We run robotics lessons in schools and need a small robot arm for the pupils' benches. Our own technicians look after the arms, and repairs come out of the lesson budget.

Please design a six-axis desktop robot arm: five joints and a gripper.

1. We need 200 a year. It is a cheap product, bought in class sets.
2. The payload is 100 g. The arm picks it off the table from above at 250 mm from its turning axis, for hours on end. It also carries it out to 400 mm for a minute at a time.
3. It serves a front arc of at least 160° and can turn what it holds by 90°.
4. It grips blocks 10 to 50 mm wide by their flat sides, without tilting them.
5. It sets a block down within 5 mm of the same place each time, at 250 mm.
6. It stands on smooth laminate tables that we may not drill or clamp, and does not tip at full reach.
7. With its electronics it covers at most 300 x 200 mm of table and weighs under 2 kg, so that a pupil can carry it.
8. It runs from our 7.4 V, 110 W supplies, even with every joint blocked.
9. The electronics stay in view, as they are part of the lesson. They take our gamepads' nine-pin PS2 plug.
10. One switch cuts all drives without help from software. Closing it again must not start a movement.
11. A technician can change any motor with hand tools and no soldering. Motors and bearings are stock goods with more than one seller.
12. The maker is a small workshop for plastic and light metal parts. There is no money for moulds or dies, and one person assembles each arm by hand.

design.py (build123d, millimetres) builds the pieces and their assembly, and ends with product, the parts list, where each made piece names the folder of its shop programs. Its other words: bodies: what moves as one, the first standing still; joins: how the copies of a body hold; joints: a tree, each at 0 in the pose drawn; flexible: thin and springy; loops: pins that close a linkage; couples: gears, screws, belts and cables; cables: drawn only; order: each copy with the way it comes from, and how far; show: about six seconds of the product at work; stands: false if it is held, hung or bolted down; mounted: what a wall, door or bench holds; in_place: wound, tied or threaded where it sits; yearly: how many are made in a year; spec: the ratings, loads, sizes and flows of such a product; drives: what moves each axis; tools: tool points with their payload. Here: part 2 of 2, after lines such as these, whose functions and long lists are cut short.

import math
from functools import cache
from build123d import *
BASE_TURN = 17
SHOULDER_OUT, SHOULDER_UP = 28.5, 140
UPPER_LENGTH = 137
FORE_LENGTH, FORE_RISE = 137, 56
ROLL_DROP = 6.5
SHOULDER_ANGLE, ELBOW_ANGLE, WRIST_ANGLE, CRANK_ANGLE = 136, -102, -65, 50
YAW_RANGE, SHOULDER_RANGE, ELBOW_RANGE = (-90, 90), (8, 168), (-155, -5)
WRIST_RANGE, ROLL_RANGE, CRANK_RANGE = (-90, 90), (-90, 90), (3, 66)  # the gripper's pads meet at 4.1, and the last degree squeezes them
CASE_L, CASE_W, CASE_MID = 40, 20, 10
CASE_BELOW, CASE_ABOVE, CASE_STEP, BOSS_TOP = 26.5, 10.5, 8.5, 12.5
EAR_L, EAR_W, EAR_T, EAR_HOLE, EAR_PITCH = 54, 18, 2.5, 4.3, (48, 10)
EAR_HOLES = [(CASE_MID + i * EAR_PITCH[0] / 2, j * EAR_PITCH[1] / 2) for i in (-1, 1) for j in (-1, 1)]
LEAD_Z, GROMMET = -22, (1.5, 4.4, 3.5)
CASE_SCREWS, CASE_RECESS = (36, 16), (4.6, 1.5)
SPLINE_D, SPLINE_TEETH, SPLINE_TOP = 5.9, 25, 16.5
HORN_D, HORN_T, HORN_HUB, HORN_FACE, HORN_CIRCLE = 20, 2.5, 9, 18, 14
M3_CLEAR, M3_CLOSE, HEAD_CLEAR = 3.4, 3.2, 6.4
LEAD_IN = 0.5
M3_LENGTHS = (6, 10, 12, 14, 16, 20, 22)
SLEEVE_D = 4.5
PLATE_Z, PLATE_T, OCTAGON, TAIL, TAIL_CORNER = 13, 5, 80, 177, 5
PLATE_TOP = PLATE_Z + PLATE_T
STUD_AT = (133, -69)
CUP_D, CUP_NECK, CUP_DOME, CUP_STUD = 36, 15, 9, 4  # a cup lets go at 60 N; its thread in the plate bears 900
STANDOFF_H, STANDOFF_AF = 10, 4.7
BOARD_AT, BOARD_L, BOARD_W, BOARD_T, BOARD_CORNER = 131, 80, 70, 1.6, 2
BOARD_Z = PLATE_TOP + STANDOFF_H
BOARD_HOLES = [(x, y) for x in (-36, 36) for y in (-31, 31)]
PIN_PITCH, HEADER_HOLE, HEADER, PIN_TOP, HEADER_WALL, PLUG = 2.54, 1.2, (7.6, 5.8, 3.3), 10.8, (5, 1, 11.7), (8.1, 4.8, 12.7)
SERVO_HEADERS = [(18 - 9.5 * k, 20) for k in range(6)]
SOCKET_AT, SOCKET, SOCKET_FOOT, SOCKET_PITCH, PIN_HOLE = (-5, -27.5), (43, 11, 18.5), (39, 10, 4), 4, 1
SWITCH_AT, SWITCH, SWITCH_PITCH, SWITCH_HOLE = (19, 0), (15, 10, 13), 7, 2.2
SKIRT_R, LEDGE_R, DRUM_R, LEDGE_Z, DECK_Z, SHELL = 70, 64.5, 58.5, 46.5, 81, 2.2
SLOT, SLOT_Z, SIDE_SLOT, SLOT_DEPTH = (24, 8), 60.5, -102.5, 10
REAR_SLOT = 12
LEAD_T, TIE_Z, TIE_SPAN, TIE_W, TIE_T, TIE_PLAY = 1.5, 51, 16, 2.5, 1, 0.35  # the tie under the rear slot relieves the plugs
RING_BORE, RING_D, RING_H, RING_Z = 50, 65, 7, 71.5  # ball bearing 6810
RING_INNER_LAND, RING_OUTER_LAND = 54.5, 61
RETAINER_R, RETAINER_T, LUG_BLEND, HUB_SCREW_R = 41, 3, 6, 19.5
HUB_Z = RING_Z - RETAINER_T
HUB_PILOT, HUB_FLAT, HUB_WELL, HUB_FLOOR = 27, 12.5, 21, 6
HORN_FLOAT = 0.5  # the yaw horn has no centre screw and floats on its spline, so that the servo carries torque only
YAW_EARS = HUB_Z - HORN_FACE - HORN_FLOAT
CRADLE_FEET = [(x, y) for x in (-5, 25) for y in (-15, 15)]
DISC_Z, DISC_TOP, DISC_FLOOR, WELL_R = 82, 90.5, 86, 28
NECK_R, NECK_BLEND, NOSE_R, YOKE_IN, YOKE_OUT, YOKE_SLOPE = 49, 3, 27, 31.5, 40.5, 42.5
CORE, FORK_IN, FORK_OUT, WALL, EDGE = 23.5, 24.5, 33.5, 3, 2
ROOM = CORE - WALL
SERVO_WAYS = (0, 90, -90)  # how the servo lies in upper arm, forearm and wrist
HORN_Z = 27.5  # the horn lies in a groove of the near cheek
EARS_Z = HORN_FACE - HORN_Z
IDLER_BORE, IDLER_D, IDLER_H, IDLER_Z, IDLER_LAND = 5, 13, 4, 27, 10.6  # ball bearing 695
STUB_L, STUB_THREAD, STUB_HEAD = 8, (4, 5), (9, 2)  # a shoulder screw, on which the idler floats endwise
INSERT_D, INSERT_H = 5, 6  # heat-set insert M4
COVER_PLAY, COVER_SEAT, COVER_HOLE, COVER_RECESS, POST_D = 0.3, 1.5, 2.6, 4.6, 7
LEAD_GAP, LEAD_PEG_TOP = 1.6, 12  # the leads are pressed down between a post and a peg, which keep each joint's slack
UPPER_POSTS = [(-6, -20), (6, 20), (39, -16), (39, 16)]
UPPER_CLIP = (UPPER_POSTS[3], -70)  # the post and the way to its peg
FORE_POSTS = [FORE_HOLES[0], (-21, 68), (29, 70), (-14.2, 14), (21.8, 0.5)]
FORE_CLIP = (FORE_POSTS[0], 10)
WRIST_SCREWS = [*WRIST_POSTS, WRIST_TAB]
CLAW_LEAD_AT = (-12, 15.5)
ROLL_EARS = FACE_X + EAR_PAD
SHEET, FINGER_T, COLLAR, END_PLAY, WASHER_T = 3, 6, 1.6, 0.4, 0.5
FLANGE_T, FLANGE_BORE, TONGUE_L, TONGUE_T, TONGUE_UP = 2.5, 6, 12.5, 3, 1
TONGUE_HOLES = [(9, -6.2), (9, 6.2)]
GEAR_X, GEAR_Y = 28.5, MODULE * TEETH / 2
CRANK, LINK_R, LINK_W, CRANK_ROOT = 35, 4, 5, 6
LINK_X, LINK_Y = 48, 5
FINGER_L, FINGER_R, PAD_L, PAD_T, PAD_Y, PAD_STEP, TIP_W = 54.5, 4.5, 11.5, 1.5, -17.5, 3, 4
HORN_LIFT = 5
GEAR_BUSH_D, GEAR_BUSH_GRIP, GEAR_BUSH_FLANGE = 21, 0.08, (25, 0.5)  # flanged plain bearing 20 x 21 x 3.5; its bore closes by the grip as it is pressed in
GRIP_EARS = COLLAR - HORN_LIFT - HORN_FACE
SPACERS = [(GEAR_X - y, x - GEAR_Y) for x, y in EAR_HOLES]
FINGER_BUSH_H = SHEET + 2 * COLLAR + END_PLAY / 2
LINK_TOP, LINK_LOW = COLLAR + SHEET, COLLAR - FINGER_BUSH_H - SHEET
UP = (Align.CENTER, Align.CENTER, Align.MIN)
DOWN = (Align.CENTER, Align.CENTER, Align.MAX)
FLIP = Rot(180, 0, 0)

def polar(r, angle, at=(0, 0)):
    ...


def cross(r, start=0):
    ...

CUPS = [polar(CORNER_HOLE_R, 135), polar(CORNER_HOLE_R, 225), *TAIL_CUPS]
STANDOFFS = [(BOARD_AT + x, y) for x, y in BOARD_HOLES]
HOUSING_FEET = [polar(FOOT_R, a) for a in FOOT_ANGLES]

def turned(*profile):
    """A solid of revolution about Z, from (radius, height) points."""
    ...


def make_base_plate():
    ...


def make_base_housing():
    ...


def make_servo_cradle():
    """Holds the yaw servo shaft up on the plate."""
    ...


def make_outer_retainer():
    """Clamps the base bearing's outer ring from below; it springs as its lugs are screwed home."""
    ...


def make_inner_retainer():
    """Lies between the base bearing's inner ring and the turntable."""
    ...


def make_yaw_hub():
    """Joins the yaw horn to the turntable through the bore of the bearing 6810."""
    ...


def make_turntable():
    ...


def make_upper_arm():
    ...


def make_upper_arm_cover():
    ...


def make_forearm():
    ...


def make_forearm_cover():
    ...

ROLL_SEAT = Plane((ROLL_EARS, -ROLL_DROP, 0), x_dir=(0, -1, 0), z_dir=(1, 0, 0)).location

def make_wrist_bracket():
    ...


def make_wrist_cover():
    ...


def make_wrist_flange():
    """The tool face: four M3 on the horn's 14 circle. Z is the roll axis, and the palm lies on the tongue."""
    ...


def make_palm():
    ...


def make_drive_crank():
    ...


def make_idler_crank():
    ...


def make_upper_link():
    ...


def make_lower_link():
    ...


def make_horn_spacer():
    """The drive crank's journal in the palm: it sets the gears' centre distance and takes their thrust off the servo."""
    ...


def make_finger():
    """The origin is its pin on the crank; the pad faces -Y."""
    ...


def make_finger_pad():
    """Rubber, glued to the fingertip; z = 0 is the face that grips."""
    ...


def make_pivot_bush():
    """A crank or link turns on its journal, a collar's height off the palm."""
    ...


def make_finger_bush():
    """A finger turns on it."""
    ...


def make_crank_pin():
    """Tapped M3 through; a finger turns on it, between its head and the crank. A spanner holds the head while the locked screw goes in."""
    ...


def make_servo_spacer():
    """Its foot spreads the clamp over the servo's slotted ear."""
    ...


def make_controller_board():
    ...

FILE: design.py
# ================================================================ Bought parts


def make_servo():
    with BuildPart() as p:
        with BuildSketch(Plane.XY.offset(-CASE_BELOW)):
            with Locations((CASE_MID, 0)):
                RectangleRounded(CASE_L, CASE_W, 1.2)
        extrude(amount=CASE_BELOW + CASE_ABOVE)
        fillet(p.edges().group_by(Axis.Z)[0] + p.edges().group_by(Axis.Z)[-1], 0.8)
        # The four case screws lie in the corners of its bottom
        with Locations((CASE_MID, 0, -CASE_BELOW)), GridLocations(*CASE_SCREWS, 2, 2):
            Cylinder(CASE_RECESS[0] / 2, CASE_RECESS[1], align=UP, mode=Mode.SUBTRACT)
        with Locations((CASE_MID, 0, CASE_RECESS[1] - CASE_BELOW)), GridLocations(*CASE_SCREWS, 2, 2):
            Cylinder(1.5, 1, align=DOWN)
        with BuildSketch(Plane.XZ):
            Polygon((24, CASE_ABOVE), (26, CASE_STEP), (31, CASE_STEP), (31, CASE_ABOVE), align=None)
        extrude(amount=CASE_W, both=True, mode=Mode.SUBTRACT)
        with BuildSketch():
            with Locations((CASE_MID, 0)):
                RectangleRounded(EAR_L, EAR_W, 1.5)
            with Locations(*EAR_HOLES):
                Circle(EAR_HOLE / 2, mode=Mode.SUBTRACT)
            with Locations(*[(x + math.copysign(2, x), y) for x, y in EAR_HOLES]):
                Rectangle(4, 2.4, mode=Mode.SUBTRACT)
        extrude(amount=EAR_T)
        with BuildSketch(Plane.XZ):
            Polygon((CASE_MID - EAR_L / 2 + 0.5, EAR_T), (CASE_MID + EAR_L / 2 - 0.5, EAR_T), (CASE_MID + CASE_L / 2, EAR_T + 2), (CASE_MID - CASE_L / 2, EAR_T + 2), align=None)
        extrude(amount=0.7, both=True)
        add(turned((0, CASE_STEP), (9, CASE_STEP), (9, CASE_ABOVE + 0.7), (6.5, CASE_ABOVE + 0.7), (6.5, BOSS_TOP), (0, BOSS_TOP)))
        with Locations((CASE_MID - CASE_L / 2, 0, LEAD_Z)):
            Box(2 * GROMMET[0], *GROMMET[1:])
        with Locations((0, 0, BOSS_TOP)):
            Hole(SPLINE_D / 2 + 0.03, 8)
    return p.part


def spline(play=0):
    with BuildSketch() as s:
        Polygon(*[polar(SPLINE_D / 2 + play - 0.25 * (k % 2), 180 * k / SPLINE_TEETH) for k in range(2 * SPLINE_TEETH)], align=None)
    return s.sketch


def make_servo_shaft():
    with BuildPart() as p:
        with Locations((0, 0, BOSS_TOP)):
            Cylinder(SPLINE_D / 2, 8, align=DOWN)
        with BuildSketch(Plane.XY.offset(BOSS_TOP)):
            add(spline(-0.01))
        extrude(amount=SPLINE_TOP - BOSS_TOP)
        with Locations((0, 0, SPLINE_TOP)):
            Hole(3 / 2, 6.5)  # M3
    return p.part


def make_servo_horn():
    foot, under = BOSS_TOP + 0.5, HORN_FACE - HORN_T
    with BuildPart() as p:
        add(turned((M3_CLOSE / 2, foot), (HORN_HUB / 2, foot), (HORN_HUB / 2, under), (HORN_D / 2, under), (HORN_D / 2, HORN_FACE - 0.3), (HORN_D / 2 - 0.3, HORN_FACE), (M3_CLOSE / 2, HORN_FACE)))
        with BuildSketch(Plane.XY.offset(foot)):
            add(spline())
        extrude(amount=SPLINE_TOP - foot, mode=Mode.SUBTRACT)
        with Locations(*cross(HORN_CIRCLE / 2)):
            Hole(3 / 2)  # M3
    return p.part


def inner_ring(bore, land, width):
    return turned((bore / 2, 0), (land / 2, 0), (land / 2, width), (bore / 2, width))


def outer_ring(inner_land, land, outside, width):
    """With balls, cage and shields."""
    r = inner_land / 2 + 0.03
    return turned((r, 0.3), (land / 2, 0.3), (land / 2, 0), (outside / 2, 0), (outside / 2, width), (land / 2, width), (land / 2, width - 0.3), (r, width - 0.3))


def make_suction_cup():
    """Pressed down on the table, with its M4 stud."""
    with BuildPart() as p:
        with BuildSketch(Plane.XZ):
            with BuildLine():
                ThreePointArc((CUP_D / 2, 0.8), (13, 5.6), (CUP_NECK / 2 - 1.5, CUP_DOME))
                Polyline((CUP_NECK / 2 - 1.5, CUP_DOME), (CUP_NECK / 2, CUP_DOME + 1.2), (CUP_NECK / 2, PLATE_Z), (2, PLATE_Z), (2, PLATE_Z + CUP_STUD), (0, PLATE_Z + CUP_STUD), (0, 6))
                ThreePointArc((0, 6), (9, 4.4), (CUP_D / 2 - 2, 0))
                Polyline((CUP_D / 2 - 2, 0), (CUP_D / 2, 0), (CUP_D / 2, 0.8))
            make_face()
        revolve()
    return p.part


def make_standoff():
    with BuildPart() as p:
        with BuildSketch():
            RegularPolygon(STANDOFF_AF / 2, 6, major_radius=False)
        extrude(amount=STANDOFF_H)
        Hole(3 / 2)  # M3
    return p.part


def make_servo_header():
    with BuildPart() as p:
        Box(*HEADER, align=UP)
        with Locations((0, -HEADER[1] / 2)):
            Box(*HEADER_WALL, align=(Align.CENTER, Align.MIN, Align.MIN))
        with Locations(*[(k * PIN_PITCH, 0, -3) for k in (-1, 0, 1)]):
            Box(0.64, 0.64, PIN_TOP + 3, align=UP)
    return p.part


def make_servo_plug():
    """Two ribs straddle the header's wall, so that it goes on neither turned round nor a pin off; the lock's ramp is left out."""
    length, width, height = PLUG
    with BuildPart() as p:
        with BuildSketch():
            with Locations((0, -HEADER[1] / 2)):
                Rectangle(length, width + HEADER_WALL[1], align=(Align.CENTER, Align.MIN))
                Rectangle(HEADER_WALL[0] + 0.4, HEADER_WALL[1] + 0.1, align=(Align.CENTER, Align.MIN), mode=Mode.SUBTRACT)
        extrude(amount=height)
        with Locations(*[(k * PIN_PITCH, 0) for k in (-1, 0, 1)]):
            Box(0.6, 0.6, height, align=UP, mode=Mode.SUBTRACT)
        with Locations(*[(k * PIN_PITCH, 0, height) for k in (-1, 0, 1)]):
            Cylinder(0.85, height + HEADER[2] - PIN_TOP + 1, align=DOWN, mode=Mode.SUBTRACT)
    return p.part


def make_gamepad_socket():
    length, width, height = SOCKET
    with BuildPart() as p:
        with BuildSketch():
            RectangleRounded(*SOCKET_FOOT[:2], 3)
        extrude(amount=SOCKET_FOOT[2])
        with BuildSketch(Plane.XY.offset(SOCKET_FOOT[2])) as s:
            Rectangle(length, width)
            fillet(s.vertices().group_by(Axis.Y)[0], 4)
            fillet(s.vertices().group_by(Axis.Y)[-1], 1)
        extrude(amount=height - SOCKET_FOOT[2])
        with BuildSketch(Plane.XY.offset(height)):
            RectangleRounded(length - 2.6, width - 2.6, 3)
            with GridLocations(3 * SOCKET_PITCH + 0.5, 1, 3, 1):
                RectangleRounded(11, 5, 1.5, mode=Mode.SUBTRACT)
            with GridLocations(SOCKET_PITCH, 1, 9, 1):
                Circle(0.7)
        extrude(amount=-8, mode=Mode.SUBTRACT)
        with GridLocations(SOCKET_PITCH, 1, 9, 1):
            Cylinder(0.4, 3, align=DOWN)
    return p.part


def make_stop_switch():
    length, width, height = SWITCH
    with BuildPart() as p:
        Box(length - 1.5, width - 1, height, align=UP)
        with Locations((0, 0, height)):
            Box(length, width, 1.5, align=DOWN)
        with BuildSketch(Plane.XZ):
            Polygon((-5.5, height), (5.5, height), (5, height + 4.5), (0, height + 2), (-5.5, height + 1), align=None)
        extrude(amount=3.5, both=True)
        with GridLocations(SWITCH_PITCH, 1, 2, 1):
            Box(0.6, 1.9, 3.5, align=DOWN)
    return p.part


def screw(d, length, head, height):
    """A pan head with a cross recess on z = 0, the shank toward -z."""
    with BuildPart() as p:
        with BuildSketch(Plane.XZ):
            with BuildLine():
                Polyline((head / 4, height), (0, height), (0, -length), (d * 0.38, -length), (d / 2, d * 0.12 - length), (d / 2, 0), (head / 2, 0), (head / 2, height * 0.45))
                RadiusArc((head / 2, height * 0.45), (head / 4, height), -head / 2.2)
            make_face()
        revolve()
        with BuildSketch(Plane.XY.offset(height)):
            Rectangle(head * 0.46, d * 0.2)
            Rectangle(d * 0.2, head * 0.46)
        extrude(amount=-0.6 * height, mode=Mode.SUBTRACT)
    return p.part


def make_idler_screw():
    """Shoulder screw with a low head and a hexagon socket; z = 0 is the end of its shoulder."""
    (d, length), (head, height), r = STUB_THREAD, STUB_HEAD, IDLER_BORE / 2 - 0.01
    top = STUB_L + height
    with BuildPart() as p:
        add(turned((0, -length), (d / 2 - LEAD_IN, -length), (d / 2, LEAD_IN - length), (d / 2, 0), (r, 0), (r, STUB_L),
                   (head / 2, STUB_L), (head / 2, top - 0.3), (head / 2 - 0.3, top), (0, top)))
        with BuildSketch(Plane.XY.offset(top)):
            RegularPolygon(2.5 / 2, 6, major_radius=False)
        extrude(amount=-height, mode=Mode.SUBTRACT)
    return p.part


def nut(d, across, height, collar):
    with BuildPart() as p:
        with BuildSketch():
            RegularPolygon(across / 2, 6, major_radius=False)
        extrude(amount=height)
        Cylinder(across / 2 - 0.15, collar, align=UP)
        Hole(d / 2)
    return p.part


def make_insert():
    """Drawn at the size of its hole, without the knurl."""
    with BuildPart() as p:
        Cylinder(INSERT_D / 2, INSERT_H, align=DOWN)
        Hole(STUB_THREAD[0] / 2)  # M4
    return p.part


def make_horn_sleeve(length):
    """Drawn at the size of its hole, without the knurl."""
    with BuildPart() as p:
        Cylinder(SLEEVE_D / 2, length, align=UP)
        Hole(M3_CLOSE / 2)
    return p.part


def make_gear_bush():
    """z = 0 is the underside of its flange."""
    (flange, thick), bore, r = GEAR_BUSH_FLANGE, HORN_D / 2 + 0.02, (GEAR_BUSH_D + GEAR_BUSH_GRIP) / 2
    return turned((bore, -SHEET), (r - 0.2, -SHEET), (r, LEAD_IN - SHEET), (r, 0), (flange / 2, 0), (flange / 2, thick), (bore, thick))


def make_cable_tie():
    """Drawn tight round the leads and the housing's wall; the origin lies on the wall's outside."""
    depth = SHELL + 0.4 + LEAD_T
    with BuildPart() as p:
        with BuildSketch():
            with Locations((-depth / 2, 0)):
                RectangleRounded(depth + 2 * TIE_T, TIE_SPAN + 2 * TIE_T, TIE_T + 0.3)
                RectangleRounded(depth, TIE_SPAN, 0.3, mode=Mode.SUBTRACT)
        extrude(amount=TIE_W / 2, both=True)
        Box(4, 4.5, 4.5, align=(Align.MIN, Align.CENTER, Align.CENTER))
    return p.part


# ================================================================ Places

BASE = Rot(0, 0, BASE_TURN)
TURN = Rot(0, 0, 180)
BOARD = BASE * Pos(BOARD_AT, 0, BOARD_Z)
ON_BOARD = BOARD * Pos(0, 0, BOARD_T)
ARM = Plane((0, 0, 0), x_dir=(-1, 0, 0), z_dir=(0, 1, 0)).location
SHOULDER = ARM * Pos(SHOULDER_OUT, SHOULDER_UP)
UPPER = SHOULDER * Rot(0, 0, SHOULDER_ANGLE)
ELBOW = UPPER * Pos(UPPER_LENGTH, 0)
FORE = ELBOW * Rot(0, 0, ELBOW_ANGLE)
WRIST_AXIS = FORE * Pos(FORE_LENGTH, FORE_RISE)
WRIST = WRIST_AXIS * Rot(0, 0, WRIST_ANGLE)
ROLL = WRIST * Pos(ROLL_EARS + HORN_FACE, -ROLL_DROP) * Rot(-90, 0, 0)
FLANGE = ROLL * Plane.YZ.location * Rot(0, 0, 180)
GRIP = ROLL * Pos(0, 0, TONGUE_UP + SHEET)
FORKS, LINKS = [SHOULDER, ELBOW, WRIST_AXIS], [UPPER, FORE, WRIST]
SIDES = (-1, 1)  # the driven side of the gripper, then the idle one
CRANKS = [GRIP * Pos(GEAR_X, m * GEAR_Y) * Rot(0, 0, m * CRANK_ANGLE) for m in SIDES]
FOLLOWERS = [GRIP * Pos(LINK_X, m * LINK_Y) * Rot(0, 0, m * CRANK_ANGLE) for m in SIDES]
FINGERS = [crank * Pos(CRANK, 0, -SHEET / 2) * Rot(0, 0, -m * CRANK_ANGLE) * Rot(90 - 90 * m, 0, 0) for crank, m in zip(CRANKS, SIDES)]
CRANK_ENDS, FOLLOWER_ENDS = [c * Pos(CRANK, 0) for c in CRANKS], [f * Pos(CRANK, 0) for f in FOLLOWERS]
PALM_PIVOTS = [CRANKS[1], *FOLLOWERS]
# Servos and their horns, J1 to J6
SERVOS = [BASE * Pos(0, 0, YAW_EARS), *[link * Pos(0, 0, EARS_Z) * Rot(0, 0, way) * FLIP for link, way in zip(LINKS, SERVO_WAYS)],
          WRIST * ROLL_SEAT, GRIP * Pos(GEAR_X, -GEAR_Y, GRIP_EARS) * Rot(0, 0, 90)]
HORNS = [TURN * Pos(0, 0, YAW_EARS + HORN_FLOAT), *[fork * Pos(0, 0, EARS_Z) * FLIP for fork in FORKS], WRIST * ROLL_SEAT * Rot(0, 0, 45), CRANKS[0] * Pos(0, 0, GRIP_EARS)]
SPLINES = [TURN * Pos(0, 0, YAW_EARS), *HORNS[1:]]
LEAD_OUT = BASE * Rot(0, 0, REAR_SLOT)
CHEEK_T, YOKE_T = FORK_OUT - HORN_Z, YOKE_OUT - HORN_Z  # what the horn screws pass through


def spots(frame, places, z=0, turn=Rot(0, 0, 0)):
    return [frame * Pos(x, y, z) * turn for x, y in places]


def horn_holes(joint, grip):
    return spots(HORNS[joint - 1], cross(HORN_CIRCLE / 2), HORN_FACE + grip)


if __name__ == "__main__":
    servo, shaft, horn = make_servo(), make_servo_shaft(), make_servo_horn()
    cup, standoff, header, plug = make_suction_cup(), make_standoff(), make_servo_header(), make_servo_plug()
    idler_inner, idler_outer = inner_ring(IDLER_BORE, 7.6, IDLER_H), outer_ring(7.6, IDLER_LAND, IDLER_D, IDLER_H)
    idler_screw, insert, short_sleeve, long_sleeve = make_idler_screw(), make_insert(), make_horn_sleeve(CHEEK_T), make_horn_sleeve(YOKE_T)
    upper_link, lower_link, finger, pad = make_upper_link(), make_lower_link(), make_finger(), make_finger_pad()
    pivot_bush, finger_bush, crank_pin, spacer = make_pivot_bush(), make_finger_bush(), make_crank_pin(), make_servo_spacer()
    m3 = {length: screw(3, length, 5.6, 2.4) for length in M3_LENGTHS}
    short_tapper, long_tapper, cover_screw = screw(2.9, 9.5, 5.5, 2.4), screw(2.9, 13, 5.5, 2.4), screw(2.2, 6.5, 4.2, 1.8)
    lock_nut, washer = nut(3, 5.5, 2.4, 4), inner_ring(3.2, 7, WASHER_T)
    over, under = LINK_TOP + END_PLAY, -SHEET - LINK_TOP - END_PLAY
    assembly = Compound(children=[
        BASE * Pos(0, 0, PLATE_Z) * make_base_plate(),  # Base plate-1
        *[at * cup for at in spots(BASE, CUPS)],  # Suction cup
        BASE * Pos(*STUD_AT, PLATE_Z) * FLIP * screw(4, 10, 8, 3.1),  # Module stud-1
        *[at * standoff for at in spots(BASE, STANDOFFS, PLATE_TOP)],  # Standoff
        *[at * m3[10] for at in spots(BASE, STANDOFFS, PLATE_Z, FLIP)],  # Screw M3x10
        BOARD * make_controller_board(),  # Controller board-1
        *[at * header for at in spots(ON_BOARD, SERVO_HEADERS)],  # Servo header
        *[at * plug for at in spots(ON_BOARD, SERVO_HEADERS, HEADER[2])],  # Servo plug
        ON_BOARD * Pos(*SOCKET_AT) * make_gamepad_socket(),  # Gamepad socket-1
        ON_BOARD * Pos(*SWITCH_AT) * make_stop_switch(),  # Stop switch-1
        *[at * m3[6] for at in spots(ON_BOARD, BOARD_HOLES)],  # Screw M3x6
        BASE * Pos(0, 0, PLATE_TOP) * make_servo_cradle(),  # Servo cradle-1
        BASE * make_base_housing(),  # Base housing-1
        LEAD_OUT * Pos(DRUM_R, 0, TIE_Z) * make_cable_tie(),  # Cable tie-1
        *[at * long_tapper for at in spots(BASE, CRADLE_FEET + HOUSING_FEET, PLATE_Z, FLIP)],  # Tapping screw 13
        Pos(0, 0, RING_Z) * outer_ring(RING_INNER_LAND, RING_OUTER_LAND, RING_D, RING_H),  # Base bearing outer ring-1
        Pos(0, 0, RING_Z) * inner_ring(RING_BORE, RING_INNER_LAND, RING_H),  # Base bearing inner ring-1
        BASE * Pos(0, 0, HUB_Z) * make_outer_retainer(),  # Outer retainer-1
        Pos(0, 0, RING_Z + RING_H) * make_inner_retainer(),  # Inner retainer-1
        TURN * Pos(0, 0, HUB_Z) * make_yaw_hub(),  # Yaw hub-1
        TURN * make_turntable(),  # Turntable-1
        *[at * long_tapper for at in spots(TURN, cross(HUB_SCREW_R, 45), DISC_FLOOR)],  # Tapping screw 13
        UPPER * make_upper_arm(),  # Upper arm-1
        UPPER * make_upper_arm_cover(),  # Upper arm cover-1
        FORE * make_forearm(),  # Forearm-1
        FORE * make_forearm_cover(),  # Forearm cover-1
        WRIST * make_wrist_bracket(),  # Wrist bracket-1
        WRIST * make_wrist_cover(),  # Wrist cover-1
        *[at * cover_screw for frame, posts in zip(LINKS, (UPPER_POSTS, FORE_POSTS, WRIST_SCREWS)) for at in spots(frame, posts, ROOM + COVER_SEAT)],  # Cover screw
        SERVOS[1] * servo,  # Shoulder servo-1
        SPLINES[1] * shaft,  # Shoulder servo shaft-1
        SERVOS[2] * servo,  # Elbow servo-1
        SPLINES[2] * shaft,  # Elbow servo shaft-1
        *[SERVOS[k] * servo for k in (0, 3, 4, 5)],  # Servo
        *[SPLINES[k] * shaft for k in (0, 3, 4, 5)],  # Servo shaft
        *[at * horn for at in HORNS],  # Servo horn
        *[at * Pos(0, 0, HORN_FACE) * m3[6] for at in HORNS[1:]],  # Horn centre screw, thread lock
        *[at * short_tapper for k in range(5) for at in (spots(SERVOS[k], EAR_HOLES, 0, FLIP) if k in (1, 2, 3) else spots(SERVOS[k], EAR_HOLES, EAR_T))],  # Tapping screw 9
        *[at * short_tapper for at in spots(BASE, cross(RETAINER_R, 45), HUB_Z, FLIP)],  # Tapping screw 9
        *[at * m3[10] for at in horn_holes(1, HUB_FLOOR) + horn_holes(3, CHEEK_T) + horn_holes(4, CHEEK_T)],  # Screw M3x10, thread lock
        *[at * m3[16] for at in horn_holes(2, YOKE_T)],  # Screw M3x16, thread lock
        *[at * short_sleeve for joint in (1, 3, 4) for at in horn_holes(joint, 0)],  # Horn sleeve 6
        *[at * long_sleeve for at in horn_holes(2, 0)],  # Horn sleeve 13
        *[at * Pos(0, 0, IDLER_Z) * idler_outer for at in FORKS],  # Idler bearing outer ring
        *[at * Pos(0, 0, IDLER_Z) * idler_inner for at in LINKS],  # Idler bearing inner ring
        *[at * Pos(0, 0, CORE) * idler_screw for at in LINKS],  # Idler screw, thread lock
        *[at * Pos(0, 0, CORE) * insert for at in LINKS],  # Idler insert
        FLANGE * make_wrist_flange(),  # Wrist flange-1
        *[at * m3[6] for at in horn_holes(5, FLANGE_T)],  # Screw M3x6, thread lock
        GRIP * Pos(0, 0, -SHEET) * make_palm(),  # Palm-1
        GRIP * Pos(GEAR_X, -GEAR_Y) * make_gear_bush(),  # Gear bush-1
        *[at * m3[12] for at in spots(GRIP, TONGUE_HOLES)],  # Screw M3x12
        *[at * m3[12] for at in horn_holes(6, HORN_LIFT + SHEET)[::2]],  # Screw M3x12, thread lock
        *[at * spacer for at in spots(GRIP, SPACERS, GRIP_EARS + EAR_T)],  # Servo spacer
        *[at * m3[22] for at in spots(GRIP, SPACERS, GRIP_EARS - WASHER_T, FLIP)],  # Screw M3x22, thread lock
        CRANKS[0] * Pos(0, 0, COLLAR - HORN_LIFT) * make_horn_spacer(),  # Horn spacer-1
        CRANKS[0] * Pos(0, 0, COLLAR) * make_drive_crank(),  # Drive crank-1
        CRANKS[1] * Pos(0, 0, COLLAR) * make_idler_crank(),  # Idler crank-1
        *[at * Pos(0, 0, COLLAR) * upper_link for at in FOLLOWERS],  # Upper link
        *[at * Pos(0, 0, LINK_LOW) * lower_link for at in FOLLOWERS],  # Lower link
        *[at * finger for at in FINGERS],  # Finger
        *[at * Pos(FINGER_L - PAD_L / 2, PAD_Y) * Rot(-90, 0, 0) * pad for at in FINGERS],  # Finger pad
        *[at * pivot_bush for at in PALM_PIVOTS + [f * Pos(0, 0, -SHEET) * FLIP for f in FOLLOWERS]],  # Pivot bush
        *[at * Pos(0, 0, COLLAR - FINGER_BUSH_H) * finger_bush for at in FOLLOWER_ENDS],  # Finger bush
        *[at * Pos(0, 0, COLLAR - FINGER_BUSH_H) * crank_pin for at in CRANK_ENDS],  # Crank pin
        *[at * Pos(0, 0, over) * washer for at in PALM_PIVOTS],  # Washer
        *[at * Pos(0, 0, under - WASHER_T) * washer for at in FOLLOWERS],  # Washer
        *[at * washer for at in spots(GRIP, SPACERS, GRIP_EARS - WASHER_T)],  # Washer
        CRANKS[1] * Pos(0, 0, over + WASHER_T) * m3[14],  # Screw M3x14-1
        *[at * Pos(0, 0, over + WASHER_T) * m3[20] for at in FOLLOWERS],  # Screw M3x20
        *[at * Pos(0, 0, LINK_TOP) * m3[14] for at in CRANK_ENDS + FOLLOWER_ENDS],  # Screw M3x14, thread lock
        *[at * lock_nut for at in spots(GRIP, TONGUE_HOLES, -SHEET - TONGUE_T, FLIP)],  # Lock nut
        CRANKS[1] * Pos(0, 0, -SHEET) * FLIP * lock_nut,  # Lock nut-3
        *[at * Pos(0, 0, under - WASHER_T) * FLIP * lock_nut for at in FOLLOWERS],  # Lock nut
    ])


# ================================================================ Product


def point(frame, x=0, y=0, z=0):
    return [round(v, 3) for v in (frame * Pos(x, y, z)).position]


def way(frame, x=0, y=0, z=1):
    return [round(v, 5) for v in ((frame * Pos(x, y, z)).position - frame.position).normalized()]


def copies(name, *numbers):
    return [f"{name}-{n}" for n in numbers]


def run(name, first, count=4):
    return copies(name, *range(first, first + count))


def put(names, frame=Pos(0, 0, 0), to=(0, 0, 1), travel=30):
    return {"put": [names] if isinstance(names, str) else names, "from": way(frame, *to), "travel": travel}


def thread(male, d, pitch, x, y, z0, z1):
    return {"male": male, "d": d, "pitch": pitch, "from": [x, y, z0], "to": [x, y, z1]}


def hinge(name, on, moves, frame, limits=None, pose=0):
    joint = {"name": name, "type": "hinge", "on": on, "moves": moves, "at": point(frame), "axis": way(frame)}
    return joint | {"range": [v - pose for v in limits]} if limits else joint


BELOW = (0, 0, -1)
CASES = ["Servo-1", "Shoulder servo-1", "Elbow servo-1", "Servo-2", "Servo-3", "Servo-4"]
SHAFTS = ["Servo shaft-1", "Shoulder servo shaft-1", "Elbow servo shaft-1", "Servo shaft-2", "Servo shaft-3", "Servo shaft-4"]
LINK_NAMES = ["Upper arm-1", "Forearm-1", "Wrist bracket-1"]
FORK_NAMES = ["Turntable-1", *LINK_NAMES[:2]]
COVER_NAMES = ["Upper arm cover-1", "Forearm cover-1", "Wrist cover-1"]
COVER_SCREWS = [run("Cover screw", 1), run("Cover screw", 5, 5), run("Cover screw", 10)]
LOCKED = {length: f"Screw M3x{length}, thread lock" for length in (6, 10, 12, 14, 16, 22)}
HORN_SCREWS = [run(LOCKED[10], 1), run(LOCKED[16], 1), run(LOCKED[10], 5), run(LOCKED[10], 9), run(LOCKED[6], 1), run(LOCKED[12], 1, 2)]
CENTRE_SCREWS = [[], *[[name] for name in run("Horn centre screw, thread lock", 1, 5)]]
EAR_SCREWS = [*[run("Tapping screw 9", 1 + 4 * k) for k in range(5)], run(LOCKED[22], 1)]
PIN_SCREWS, LINK_SCREWS = run(LOCKED[14], 1, 2), run(LOCKED[14], 3, 2)
SLEEVES = [run("Horn sleeve 6", 1), run("Horn sleeve 13", 1), run("Horn sleeve 6", 5), run("Horn sleeve 6", 9), [], []]


def output(k):
    """What turns with the shaft of servo k (0 is J1)."""
    return [SHAFTS[k], f"Servo horn-{k + 1}", *CENTRE_SCREWS[k], *HORN_SCREWS[k], *SLEEVES[k]]


def pitch_link(k):
    """What moves with link k (0 is the upper arm) at its own joint."""
    return [LINK_NAMES[k], COVER_NAMES[k], *COVER_SCREWS[k], CASES[k + 1], *EAR_SCREWS[k + 1],
            *[f"{name}-{k + 1}" for name in ("Idler bearing inner ring", "Idler screw, thread lock", "Idler insert")]]


def fork_steps(k):
    """While fork k is empty, an anvil backs each cheek for the sleeves and the idler bearing."""
    return [put(SLEEVES[k + 1], FORKS[k], BELOW), put([f"Idler bearing outer ring-{k + 1}", f"Idler bearing inner ring-{k + 1}"], FORKS[k])]


def joint_steps(k):
    """The finished link k slides into its fork along the horn's groove, and is screwed from both sides."""
    link = LINKS[k]
    return [put("@" + LINK_NAMES[k][:-2].lower(), UPPER if k == 0 else FORKS[k], (1, 0, 0), 90), put(f"Idler screw, thread lock-{k + 1}", link),
            put(HORN_SCREWS[k + 1], link, BELOW), put(CENTRE_SCREWS[k + 1], link, BELOW)]


def link_steps(k, outboard):
    """Link k takes its servo and all that lies outboard of it. Their leads are laid in the open link, and then the cover shuts it."""
    link, n, name = LINKS[k], k + 1, LINK_NAMES[k][:-2].lower()
    return [{"group": name + " cover", "steps": [{"put": [COVER_NAMES[k]]}, put(f"Idler insert-{n}", link)]},
            {"group": name, "steps": [{"put": [LINK_NAMES[k]]}, put([CASES[n], SHAFTS[n]], link, travel=60), put(EAR_SCREWS[n], link, travel=50), *outboard,
                                      put(f"@{name} cover", link), put(COVER_SCREWS[k], link), put(f"Servo horn-{n + 1}", link, BELOW)]}]


def clip(post, angle, z, turn):
    """Three points of a lead on its way between a post and its peg."""
    middle = polar((POST_D + LEAD_GAP) / 2, angle, post)
    return [(*polar(d, angle + turn, middle), z) for d in (-2, 0, 2)]


def lead(k):
    """The flat three-core lead of servo k, from its grommet through the links below it to its plug.

    It is held at a peg in forearm and upper arm and at the housing's tie. Between these, loops in the housing, the turntable's well,
    the upper arm, the forearm's heel and beside the gripper give each joint its slack.
    """
    lane = (0, 6, 3, 0, -3, -6)[k]
    exit_x = CASE_MID - CASE_L / 2 - GROMMET[0]
    body = ["base", "upper arm", "forearm", "wrist", "wrist", "palm"][k]
    stops = [(body, point(SERVOS[k], exit_x - d, 0, LEAD_Z)) for d in (0, 2)]

    def add_stops(body, frame, places):
        stops.extend((body, point(frame, *p)) for p in places)

    if k == 5:
        add_stops("palm", GRIP, [(27, -37, -45), (19, -47, -51), (7, -54, -48), (-2, -55, -36)])
        add_stops("wrist", WRIST, [(51, -24, 50), (48, -16, 36), (43, -13, 22), (36, *CLAW_LEAD_AT), (25, *CLAW_LEAD_AT), (16, -4, 15), (14, 10, 13), (5, 18, 5), (-8, 18, -3)])
    if k == 4:
        add_stops("wrist", WRIST, [(12, 13, 0), (4, 15, 0), (-8, 15, 0)])
    if k == 3:
        add_stops("wrist", WRIST, [(-2.5, 18, 12), (-9, 18.5, 8)])
    if k >= 3:
        z = lane + 3
        add_stops("wrist", WRIST, [(-17, 11, z), (-22, -2, z), (-28, -22, z)])
        add_stops("forearm", FORE, [(84, 65, z), (72, 63, z), (58, 47, z), (44, 58, z), (28, 60, z), (8, 67, lane), (-9, 63, lane), (-13, 51, lane), (-4, 44, lane),
                                    (11, 44, lane), *clip(*FORE_CLIP, lane, -90), (17, 20, lane), (16, -6, lane)])
    if k == 2:
        add_stops("forearm", FORE, [(1, -19, 12), (5, -25, 8)])
    if k >= 2:
        add_stops("upper arm", UPPER, [(100, 1, lane), (89, 8, lane), (79, 5, lane), (76, -6, lane), (68, -13, lane), (59, -8, lane), (54, 3, lane),
                                       (48, 11.5, lane), *clip(*UPPER_CLIP, lane, -90), (30, 12, lane), (10, 14, lane), (-10, 14.5, lane)])
    if k == 1:
        add_stops("upper arm", UPPER, [(-19, 3, 12)])
    if k >= 1:
        add_stops("upper arm", UPPER, [(-23, 14, lane)])
        add_stops("turntable", TURN, [(22, -lane, 105), (4, -lane, 105), (-9, -lane, 102), (-10, -lane, 93), (0, -lane, 91), (12, -lane, 92), (18, -lane, 83), (18, -lane, 68)])
        add_stops("base", BASE, [(-27, lane + 8, 57), (-36 + lane / 2, lane + 17, 44)])
    else:
        add_stops("base", BASE, [(-22, 1, 29), (-30, 12, 27)])
    r, z = 44 - 2 * k, 26 + k
    add_stops("base", BASE, [(*polar(r, 125), z + 3), (*polar(r, 90), z), (*polar(r + 2, 58), z + 2)])
    x, y = SERVO_HEADERS[k]
    across, tied = 2.4 * (k - 2.5), DRUM_R - SHELL - 0.4 - LEAD_T / 2
    add_stops("base", LEAD_OUT, [(47, across + 8, TIE_Z - 17), (tied - 0.8, across, TIE_Z - 7), (tied, across, TIE_Z - 2), (tied, across, TIE_Z + 2),
                                 (tied + 0.9, across, SLOT_Z - 1), (DRUM_R + 5, across, SLOT_Z + 2.3)])
    add_stops("base", BASE, [(BOARD_AT + x - 18, y + across - 4, SLOT_Z + 2), (BOARD_AT + x - 5, y + (across - 4) / 2, SLOT_Z - 3)])
    add_stops("base", ON_BOARD, [(x, y, HEADER[2] + PLUG[2] + 2), (x, y, PIN_TOP)])
    places = [Vector(*p) for _, p in stops]
    legs = [(b - a).normalized() for a, b in zip(places, places[1:])]
    heads = [legs[0], legs[0], *[(a + b).normalized() for a, b in zip(legs[1:-2], legs[2:-1])], legs[-1], legs[-1]]
    return {"d": LEAD_T, "finish": "black rubber", "through": [[body, p, [round(v, 3) for v in head]] for (body, p), head in zip(stops, heads)]}


RED, BLACK, ANODISED = "#c8282c plastic", "#2b2b2d plastic", "#1e1e20 anodised aluminium"
HEAVY, STRONG, LIGHT = (f"digital servo {torque} kg cm, 7.4 V, {amps} A stall, 270 degrees, metal gears, {case}, 12-bit magnetic encoder, dead band 2 us, 40 x 20, lead {metres} m"
                        for torque, amps, case, metres in ((45, 3.9, "aluminium middle case", 0.6), (35, 3, "aluminium middle case", 0.6), (15, 1.8, "nylon case", 1.1)))
# Peak is the servo's stall torque at 7.4 V; no servo has a brake. Rated is what it bears for minutes at a time: half of stall for shoulder and elbow, 60 % for the rest.
# For hours they bear a third of stall, 3 W in the shoulder, which holds 0.1 kg at 280 mm from the base axis; the controller times longer reaches by their current.
RATINGS = {HEAVY: {"rated": 2.2, "peak": 4.41, "speed": 300}, STRONG: {"rated": 1.7, "peak": 3.43, "speed": 300}, LIGHT: {"rated": 0.88, "peak": 1.47, "speed": 315}}
SHAFT_THREAD = [thread(False, 3, 0.5, 0, 0, SPLINE_TOP, SPLINE_TOP - 6.5)]
MADE = [("Base plate", "acrylic", "#23282c plastic"), ("Base housing", "PLA", BLACK), ("Servo cradle", "PETG", BLACK), ("Outer retainer", "PETG", BLACK),
        ("Inner retainer", "PLA", BLACK), ("Yaw hub", "PETG", BLACK),
        # The servos that hold the arm up run warm, so the links are PETG
        *[(name, "PETG", RED) for name in ("Turntable", "Upper arm", "Upper arm cover", "Forearm", "Forearm cover", "Wrist bracket", "Wrist cover")],
        ("Wrist flange", "aluminium 6061-T6", ANODISED), *[(name, "aluminium 5052-H32", ANODISED) for name in ("Palm", "Drive crank", "Idler crank", "Upper link", "Lower link", "Finger")],
        *[(name, "brass C360", "brass") for name in ("Pivot bush", "Finger bush")], ("Crank pin", "stainless steel 303", "steel"),
        *[(name, "aluminium 6061-T6", "aluminium") for name in ("Horn spacer", "Servo spacer")], ("Finger pad", "rubber NR", "black rubber"), ("Controller board", "FR4", "black plastic")]

product = {
    "name": "Six-axis desktop robot arm with gripper",
    "yearly": 200,
    "pieces": {
        **{name: {"folder": name.lower().replace(" ", "_"), "material": material, "finish": finish} for name, material, finish in MADE},
        "Shoulder servo": {"bought": HEAVY, "finish": "black plastic", "grams": 64},
        "Shoulder servo shaft": {"bought": HEAVY, "finish": "steel", "grams": 3, "threads": SHAFT_THREAD},
        "Elbow servo": {"bought": STRONG, "finish": "black plastic", "grams": 63},
        "Elbow servo shaft": {"bought": STRONG, "finish": "brass", "grams": 3, "threads": SHAFT_THREAD},
        "Servo": {"bought": LIGHT, "finish": "black plastic", "grams": 53},
        "Servo shaft": {"bought": LIGHT, "finish": "brass", "grams": 3, "threads": SHAFT_THREAD},
        "Servo horn": {"bought": "round aluminium servo horn, 25-tooth spline, 4 x M3 on 14", "material": "aluminium 6061-T6", "finish": "aluminium", "grams": 2.3,
                       "threads": [thread(False, 3, 0.5, x, y, HORN_FACE, HORN_FACE - HORN_T) for x, y in cross(HORN_CIRCLE / 2)]},
        "Base bearing outer ring": {"bought": "ball bearing 6810-ZZ, 50 x 65 x 7", "material": "bearing steel 100Cr6", "finish": "steel", "grams": 34},
        "Base bearing inner ring": {"bought": "ball bearing 6810-ZZ, 50 x 65 x 7", "material": "bearing steel 100Cr6", "finish": "steel", "grams": 18},
        "Idler bearing outer ring": {"bought": "BEARING 695"},
        "Idler bearing inner ring": {"bought": "BEARING 695"},

        "Suction cup": {"bought": "suction cup 36 with M4 stud", "material": "PVC", "finish": "white plastic", "grams": 5, "threads": [thread(True, 4, 0.7, 0, 0, PLATE_Z, PLATE_Z + CUP_STUD)]},
        "Standoff": {"bought": "brass standoff M3 x 10, tapped through", "material": "brass C360", "finish": "brass", "grams": 1.1, "threads": [thread(False, 3, 0.5, 0, 0, STANDOFF_H, 0)]},
        "Cable tie": {"bought": "cable tie 2.5 x 100, cut off", "material": "PA6", "finish": "black plastic", "grams": 0.2, "flexible": True},
        "Servo header": {"bought": "keyed header KK 254, 3 way, friction lock, 4 A", "finish": "black plastic", "grams": 0.4},
        "Servo plug": {"bought": "keyed plug KK 254, 3 way, friction lock, 4 A, crimped to the servo's lead", "finish": "black plastic", "grams": 0.5},
        "Gamepad socket": {"bought": "PS2 gamepad socket, 9 pins, upright", "finish": "black plastic", "grams": 6},
        "Stop switch": {"bought": "rocker switch 15 x 10 with board pins, 12 V 10 A", "finish": "black plastic", "grams": 2.5},
        "Module stud": {"bought": "ISO7045 M4x10", "finish": "blackened steel"},
        **{f"Screw M3x{length}": {"bought": f"ISO7045 M3x{length}"} for length in (6, 10, 12, 14, 20)},
        # Every thread lock is a nylon patch that comes on the screw, as a liquid lock would craze the prints; the standard's names leave it out
        **{name: {"bought": f"ISO7045 M3x{length}"} for length, name in LOCKED.items()},
        "Horn centre screw, thread lock": {"bought": "ISO7045 M3x6", "finish": "blackened steel"},
        "Tapping screw 9": {"bought": "TAPPING 2.9x9.5", "finish": "blackened steel"},
        "Tapping screw 13": {"bought": "TAPPING 2.9x13", "finish": "blackened steel"},
        "Cover screw": {"bought": "TAPPING 2.2x6.5", "finish": "blackened steel"},
        "Idler screw, thread lock": {"bought": "low-head shoulder screw 5 x 8, thread M4 x 5", "material": "stainless steel 303", "finish": "steel", "grams": 2.6,
                                     "threads": [thread(True, STUB_THREAD[0], 0.7, 0, 0, 0, -STUB_THREAD[1])]},
        "Idler insert": {"bought": "INSERT M4x6"},
        **{f"Horn sleeve {length:g}": {"bought": f"knurled brass sleeve (compression limiter) 3.2 x 4.5 x {length:g}", "material": "brass C360", "finish": "brass", "grams": grams}
           for length, grams in ((CHEEK_T, 0.4), (YOKE_T, 0.9))},
        "Gear bush": {"bought": "flanged polymer plain bearing 20 x 21 x 3.5", "material": "PA6", "finish": "dark grey plastic", "grams": 0.3},
        "Lock nut": {"bought": "ISO10511 M3"},
        "Washer": {"bought": "ISO7089 M3"},
    },
    "bodies": {
        "base": ["Base plate-1"],
        "turntable": ["Turntable-1", "Yaw hub-1", "Inner retainer-1", "Base bearing inner ring-1", *run("Tapping screw 13", 9), *output(0), *output(1), "Idler bearing outer ring-1"],
        "upper arm": [*pitch_link(0), *output(2), "Idler bearing outer ring-2"],
        "forearm": [*pitch_link(1), *output(3), "Idler bearing outer ring-3"],
        "wrist": [*pitch_link(2), CASES[4], *EAR_SCREWS[4]],
        "palm": ["Palm-1", "Gear bush-1", "Wrist flange-1", *output(4), CASES[5], *EAR_SCREWS[5], *run("Servo spacer", 1), *run("Pivot bush", 1, 5), *run("Washer", 1, 9),
                 *run("Lock nut", 1, 5), *run("Screw M3x12", 1, 2), "Screw M3x14-1", *run("Screw M3x20", 1, 2)],
        "drive crank": ["Drive crank-1", "Horn spacer-1", *output(5), "Crank pin-1", PIN_SCREWS[0]],
        "idler crank": ["Idler crank-1", "Crank pin-2", PIN_SCREWS[1]],
        "far links": ["Upper link-1", "Lower link-1", "Finger bush-1", LINK_SCREWS[0]],
        "near links": ["Upper link-2", "Lower link-2", "Finger bush-2", LINK_SCREWS[1]],
        "far finger": ["Finger-1", "Finger pad-1"],
        "near finger": ["Finger-2", "Finger pad-2"],
    },
    "joins": [["Base bearing outer ring-1", "Base housing-1", "press"], ["Base bearing inner ring-1", "Yaw hub-1", "press"], ["Gear bush-1", "Palm-1", "press"],
              *[[f"Idler bearing outer ring-{k + 1}", FORK_NAMES[k], "press"] for k in range(3)],
              *[[f"Idler insert-{k + 1}", COVER_NAMES[k], "press"] for k in range(3)],  # melted in with an iron
              *[[name, part, "press"] for names, part in zip(SLEEVES, ["Yaw hub-1", *FORK_NAMES]) for name in names],  # melted in on a four-pin jig
              *[[f"Finger pad-{n}", f"Finger-{n}", "glue"] for n in (1, 2)],
              ["Cable tie-1", "Base housing-1", "tie"],
              *[[name, "Controller board-1", "solder"] for name in [*run("Servo header", 1, 6), "Gamepad socket-1", "Stop switch-1"]],
              *[[f"Servo plug-{n}", f"Servo header-{n}", "press"] for n in range(1, 7)]],  # spring contacts grip the pins and come off by hand
    "joints": [
        hinge("base", "base", "turntable", Pos(0, 0, RING_Z), YAW_RANGE, -BASE_TURN),
        hinge("shoulder", "turntable", "upper arm", UPPER, SHOULDER_RANGE, SHOULDER_ANGLE),
        hinge("elbow", "upper arm", "forearm", FORE, ELBOW_RANGE, ELBOW_ANGLE),
        hinge("wrist pitch", "forearm", "wrist", WRIST, WRIST_RANGE, WRIST_ANGLE),
        hinge("wrist roll", "wrist", "palm", FLANGE, ROLL_RANGE),
        hinge("gripper", "palm", "drive crank", CRANKS[0], [-v for v in CRANK_RANGE[::-1]], -CRANK_ANGLE),
        hinge("idler crank", "palm", "idler crank", CRANKS[1]),
        hinge("far finger", "drive crank", "far finger", CRANK_ENDS[0]),
        hinge("near finger", "idler crank", "near finger", CRANK_ENDS[1]),
        hinge("far links", "palm", "far links", FOLLOWERS[0]),
        hinge("near links", "palm", "near links", FOLLOWERS[1]),
    ],
    "loops": [{"between": [side + " links", side + " finger"], "at": point(end), "axis": way(end)} for side, end in zip(("far", "near"), FOLLOWER_ENDS)],
    "couples": [{"follows": "idler crank", "drive": "gripper", "ratio": -1, "between": ["Idler crank-1", "Drive crank-1"]}],
    "drives": [{"joint": joint, "by": [CASES[k], SHAFTS[k]], "brake": False} | RATINGS[{1: HEAVY, 2: STRONG}.get(k, LIGHT)]
               for k, joint in enumerate(("base", "shoulder", "elbow", "wrist pitch", "wrist roll", "gripper"))],
    "tools": [{"on": "Finger-1", "at": point(FINGERS[0], FINGER_L - PAD_L / 2, PAD_Y), "payload_kg": 0.1}],
    # Supply rails, all on the controller:
    #   VBAT 7.4 V, 15 A: from a mains adapter or a 2S pack at screw terminal J1 (17.5 A), through fuse F1 (15 A) and the reverse-polarity transistor Q1
    #   VSERVO 7.4 V, 15 A, against 14.1 A with all six servos stalled: from VBAT through transistor Q2, which charges the 1000 uF at under 6 A
    #   VLOGIC: from VBAT through diode D3, held up by 220 uF; from it 5 V, 0.2 A (U2) for the vision, Bluetooth and voice modules (J4 to J6, one pin-out),
    #     and 3.3 V, 0.1 A (U3) for the STM32, the gamepad and the debug header J7
    # The stop switch lies in Q2's gate circuit, so it cuts all six drives without the program. The STM32 reads it at PA15 and VSERVO at PB1, and drops its enable (PB3).
    #   Closing the switch starts nothing: the rail returns on START at the gamepad, and the servos get their pulses one after another.
    # Each servo has its own driver and magnetic encoder inside, and one unbroken lead of 22 AWG (return, supply, pulse) to a keyed 4 A plug.
    # Each output has a fuse for its lead and a shunt, by which the STM32 eases the grip, times a heavy hold and cuts the rail if a joint is blocked:
    #   base 1.8 A: lead 1 to J11, fuse 2 A, pulse PB4, current PA0          shoulder 3.9 A: lead 2 to J12, fuse 4 A, pulse PB5, current PA1
    #   elbow 3 A: lead 3 to J13, fuse 4 A, pulse PB6, current PA4           wrist pitch 1.8 A: lead 4 to J14, fuse 2 A, pulse PB7, current PA5
    #   wrist roll 1.8 A: lead 5 to J15, fuse 2 A, pulse PB8, current PA6    gripper 1.8 A: lead 6 to J16, fuse 2 A, pulse PB9, current PA7
    "cables": [lead(k) for k in range(6)],
    # The arm is built from the gripper inward, so that each link is still open when the leads from outboard, as yet without plugs, are laid in it.
    # They go down through the hub, are drawn out of the rear slot through the plate's hatches, cut to length and crimped.
    # Each servo is driven to its centre before its horn goes on. The gripper's servo is screwed tight only after its journal has centred it.
    # Last, the cradle's screws are eased and tightened again from below, which centres the yaw servo under the bearing.
    "order": [
        {"put": ["Base plate-1"]}, put(run("Suction cup", 1, 6), to=BELOW), put(run("Standoff", 1)), put([*run("Screw M3x10", 1), "Module stud-1"], to=BELOW),
        put("Servo cradle-1"), put(run("Tapping screw 13", 1), to=BELOW), put([CASES[0], SHAFTS[0]], travel=40), put(EAR_SCREWS[0]),
        {"group": "hub", "steps": [{"put": ["Yaw hub-1"]}, put(SLEEVES[0]), put("Servo horn-1", to=BELOW), put(HORN_SCREWS[0])]},
        {"group": "turntable", "steps": [{"put": ["Turntable-1"]}, *fork_steps(0)]},
        {"group": "housing", "steps": [{"put": ["Base housing-1"]}, put(["Base bearing outer ring-1", "Base bearing inner ring-1"], to=BELOW, travel=70),
                                       put("Outer retainer-1", to=BELOW, travel=70), put(run("Tapping screw 9", 21), to=BELOW, travel=70), put("@hub", to=BELOW, travel=80),
                                       put("Inner retainer-1"), put("@turntable"), put(run("Tapping screw 13", 9), travel=100)]},
        put("@housing", travel=80), put(run("Tapping screw 13", 5), to=BELOW),
        {"group": "gripper servo", "steps": [{"put": [CASES[5], SHAFTS[5]]}, put("Servo horn-6", GRIP), put(CENTRE_SCREWS[5], GRIP)]},
        {"group": "gripper", "steps": [
            {"put": ["Palm-1"]}, put("Gear bush-1", GRIP), put(run("Pivot bush", 1, 3), GRIP), put(run("Pivot bush", 4, 2), GRIP, BELOW),
            put(["Idler crank-1", *run("Upper link", 1, 2)], GRIP), put(run("Washer", 1, 3), GRIP), put(["Screw M3x14-1", *run("Screw M3x20", 1, 2)], GRIP),
            put("Lock nut-3", GRIP, BELOW), put(run("Servo spacer", 1), GRIP, BELOW), put("@gripper servo", GRIP, BELOW),
            put("Horn spacer-1", GRIP), put("Drive crank-1", GRIP), put(HORN_SCREWS[5], GRIP), put(run("Washer", 6), GRIP, BELOW, 40), put(EAR_SCREWS[5], GRIP, BELOW, 40),
            put(run("Finger", 1, 2), GRIP, BELOW), put([*run("Crank pin", 1, 2), *run("Finger bush", 1, 2)], GRIP, BELOW), put(PIN_SCREWS, GRIP),
            put(run("Lower link", 1, 2), GRIP, BELOW), put(LINK_SCREWS, GRIP), put(run("Washer", 4, 2), GRIP, BELOW), put(run("Lock nut", 4, 2), GRIP, BELOW),
            *[put(f"Finger pad-{n}", at, (0, -1, 0), 15) for n, at in enumerate(FINGERS, 1)]]},
        *link_steps(2, [put([CASES[4], SHAFTS[4]], FLANGE, travel=40), put(EAR_SCREWS[4], FLANGE), put("Servo horn-5", FLANGE), put(CENTRE_SCREWS[4], FLANGE),
                        put("Wrist flange-1", FLANGE), put(HORN_SCREWS[4], FLANGE),
                        put("@gripper", GRIP, (1, 0, 0)), put(run("Screw M3x12", 1, 2), GRIP), put(run("Lock nut", 1, 2), GRIP, BELOW)]),
        *link_steps(1, fork_steps(2) + joint_steps(2)), *link_steps(0, fork_steps(1) + joint_steps(1)), *joint_steps(0),
        {"group": "controller", "steps": [{"put": ["Controller board-1"]}, put([*run("Servo header", 1, 6), "Gamepad socket-1", "Stop switch-1"])]},
        put("@controller"), put(run("Screw M3x6", 1)), put(run("Servo plug", 1, 6), travel=20), {"put": ["Cable tie-1"], "in_place": "tied"},
    ],
    "show": [
        {"move": {"base": 55, "shoulder": -68, "elbow": 8, "wrist pitch": 7, "gripper": -15}, "seconds": 1.3},
        {"move": {"shoulder": -91, "elbow": 10, "wrist pitch": 27}, "seconds": 0.8},
        {"move": {"gripper": 30}, "seconds": 0.5},
        {"move": {"shoulder": -35, "elbow": 30, "wrist pitch": 40}, "seconds": 1},
        {"move": {"base": -45, "wrist roll": 90}, "seconds": 1.1},
        {"move": {"shoulder": -91, "elbow": 10, "wrist pitch": 27}, "seconds": 1},
        {"move": {"gripper": -15}, "seconds": 0.4},
        {"move": {"base": 0, "shoulder": 0, "elbow": 0, "wrist pitch": 0, "wrist roll": 0, "gripper": 0}, "seconds": 1.3},
    ],
    "stands": False,
    "mounted": run("Suction cup", 1, 6),  # it is not bolted down: the cups hold it to a smooth table by vacuum
    "spec": {"grams": 1400, "volts": 7.4, "watts": 110},
}
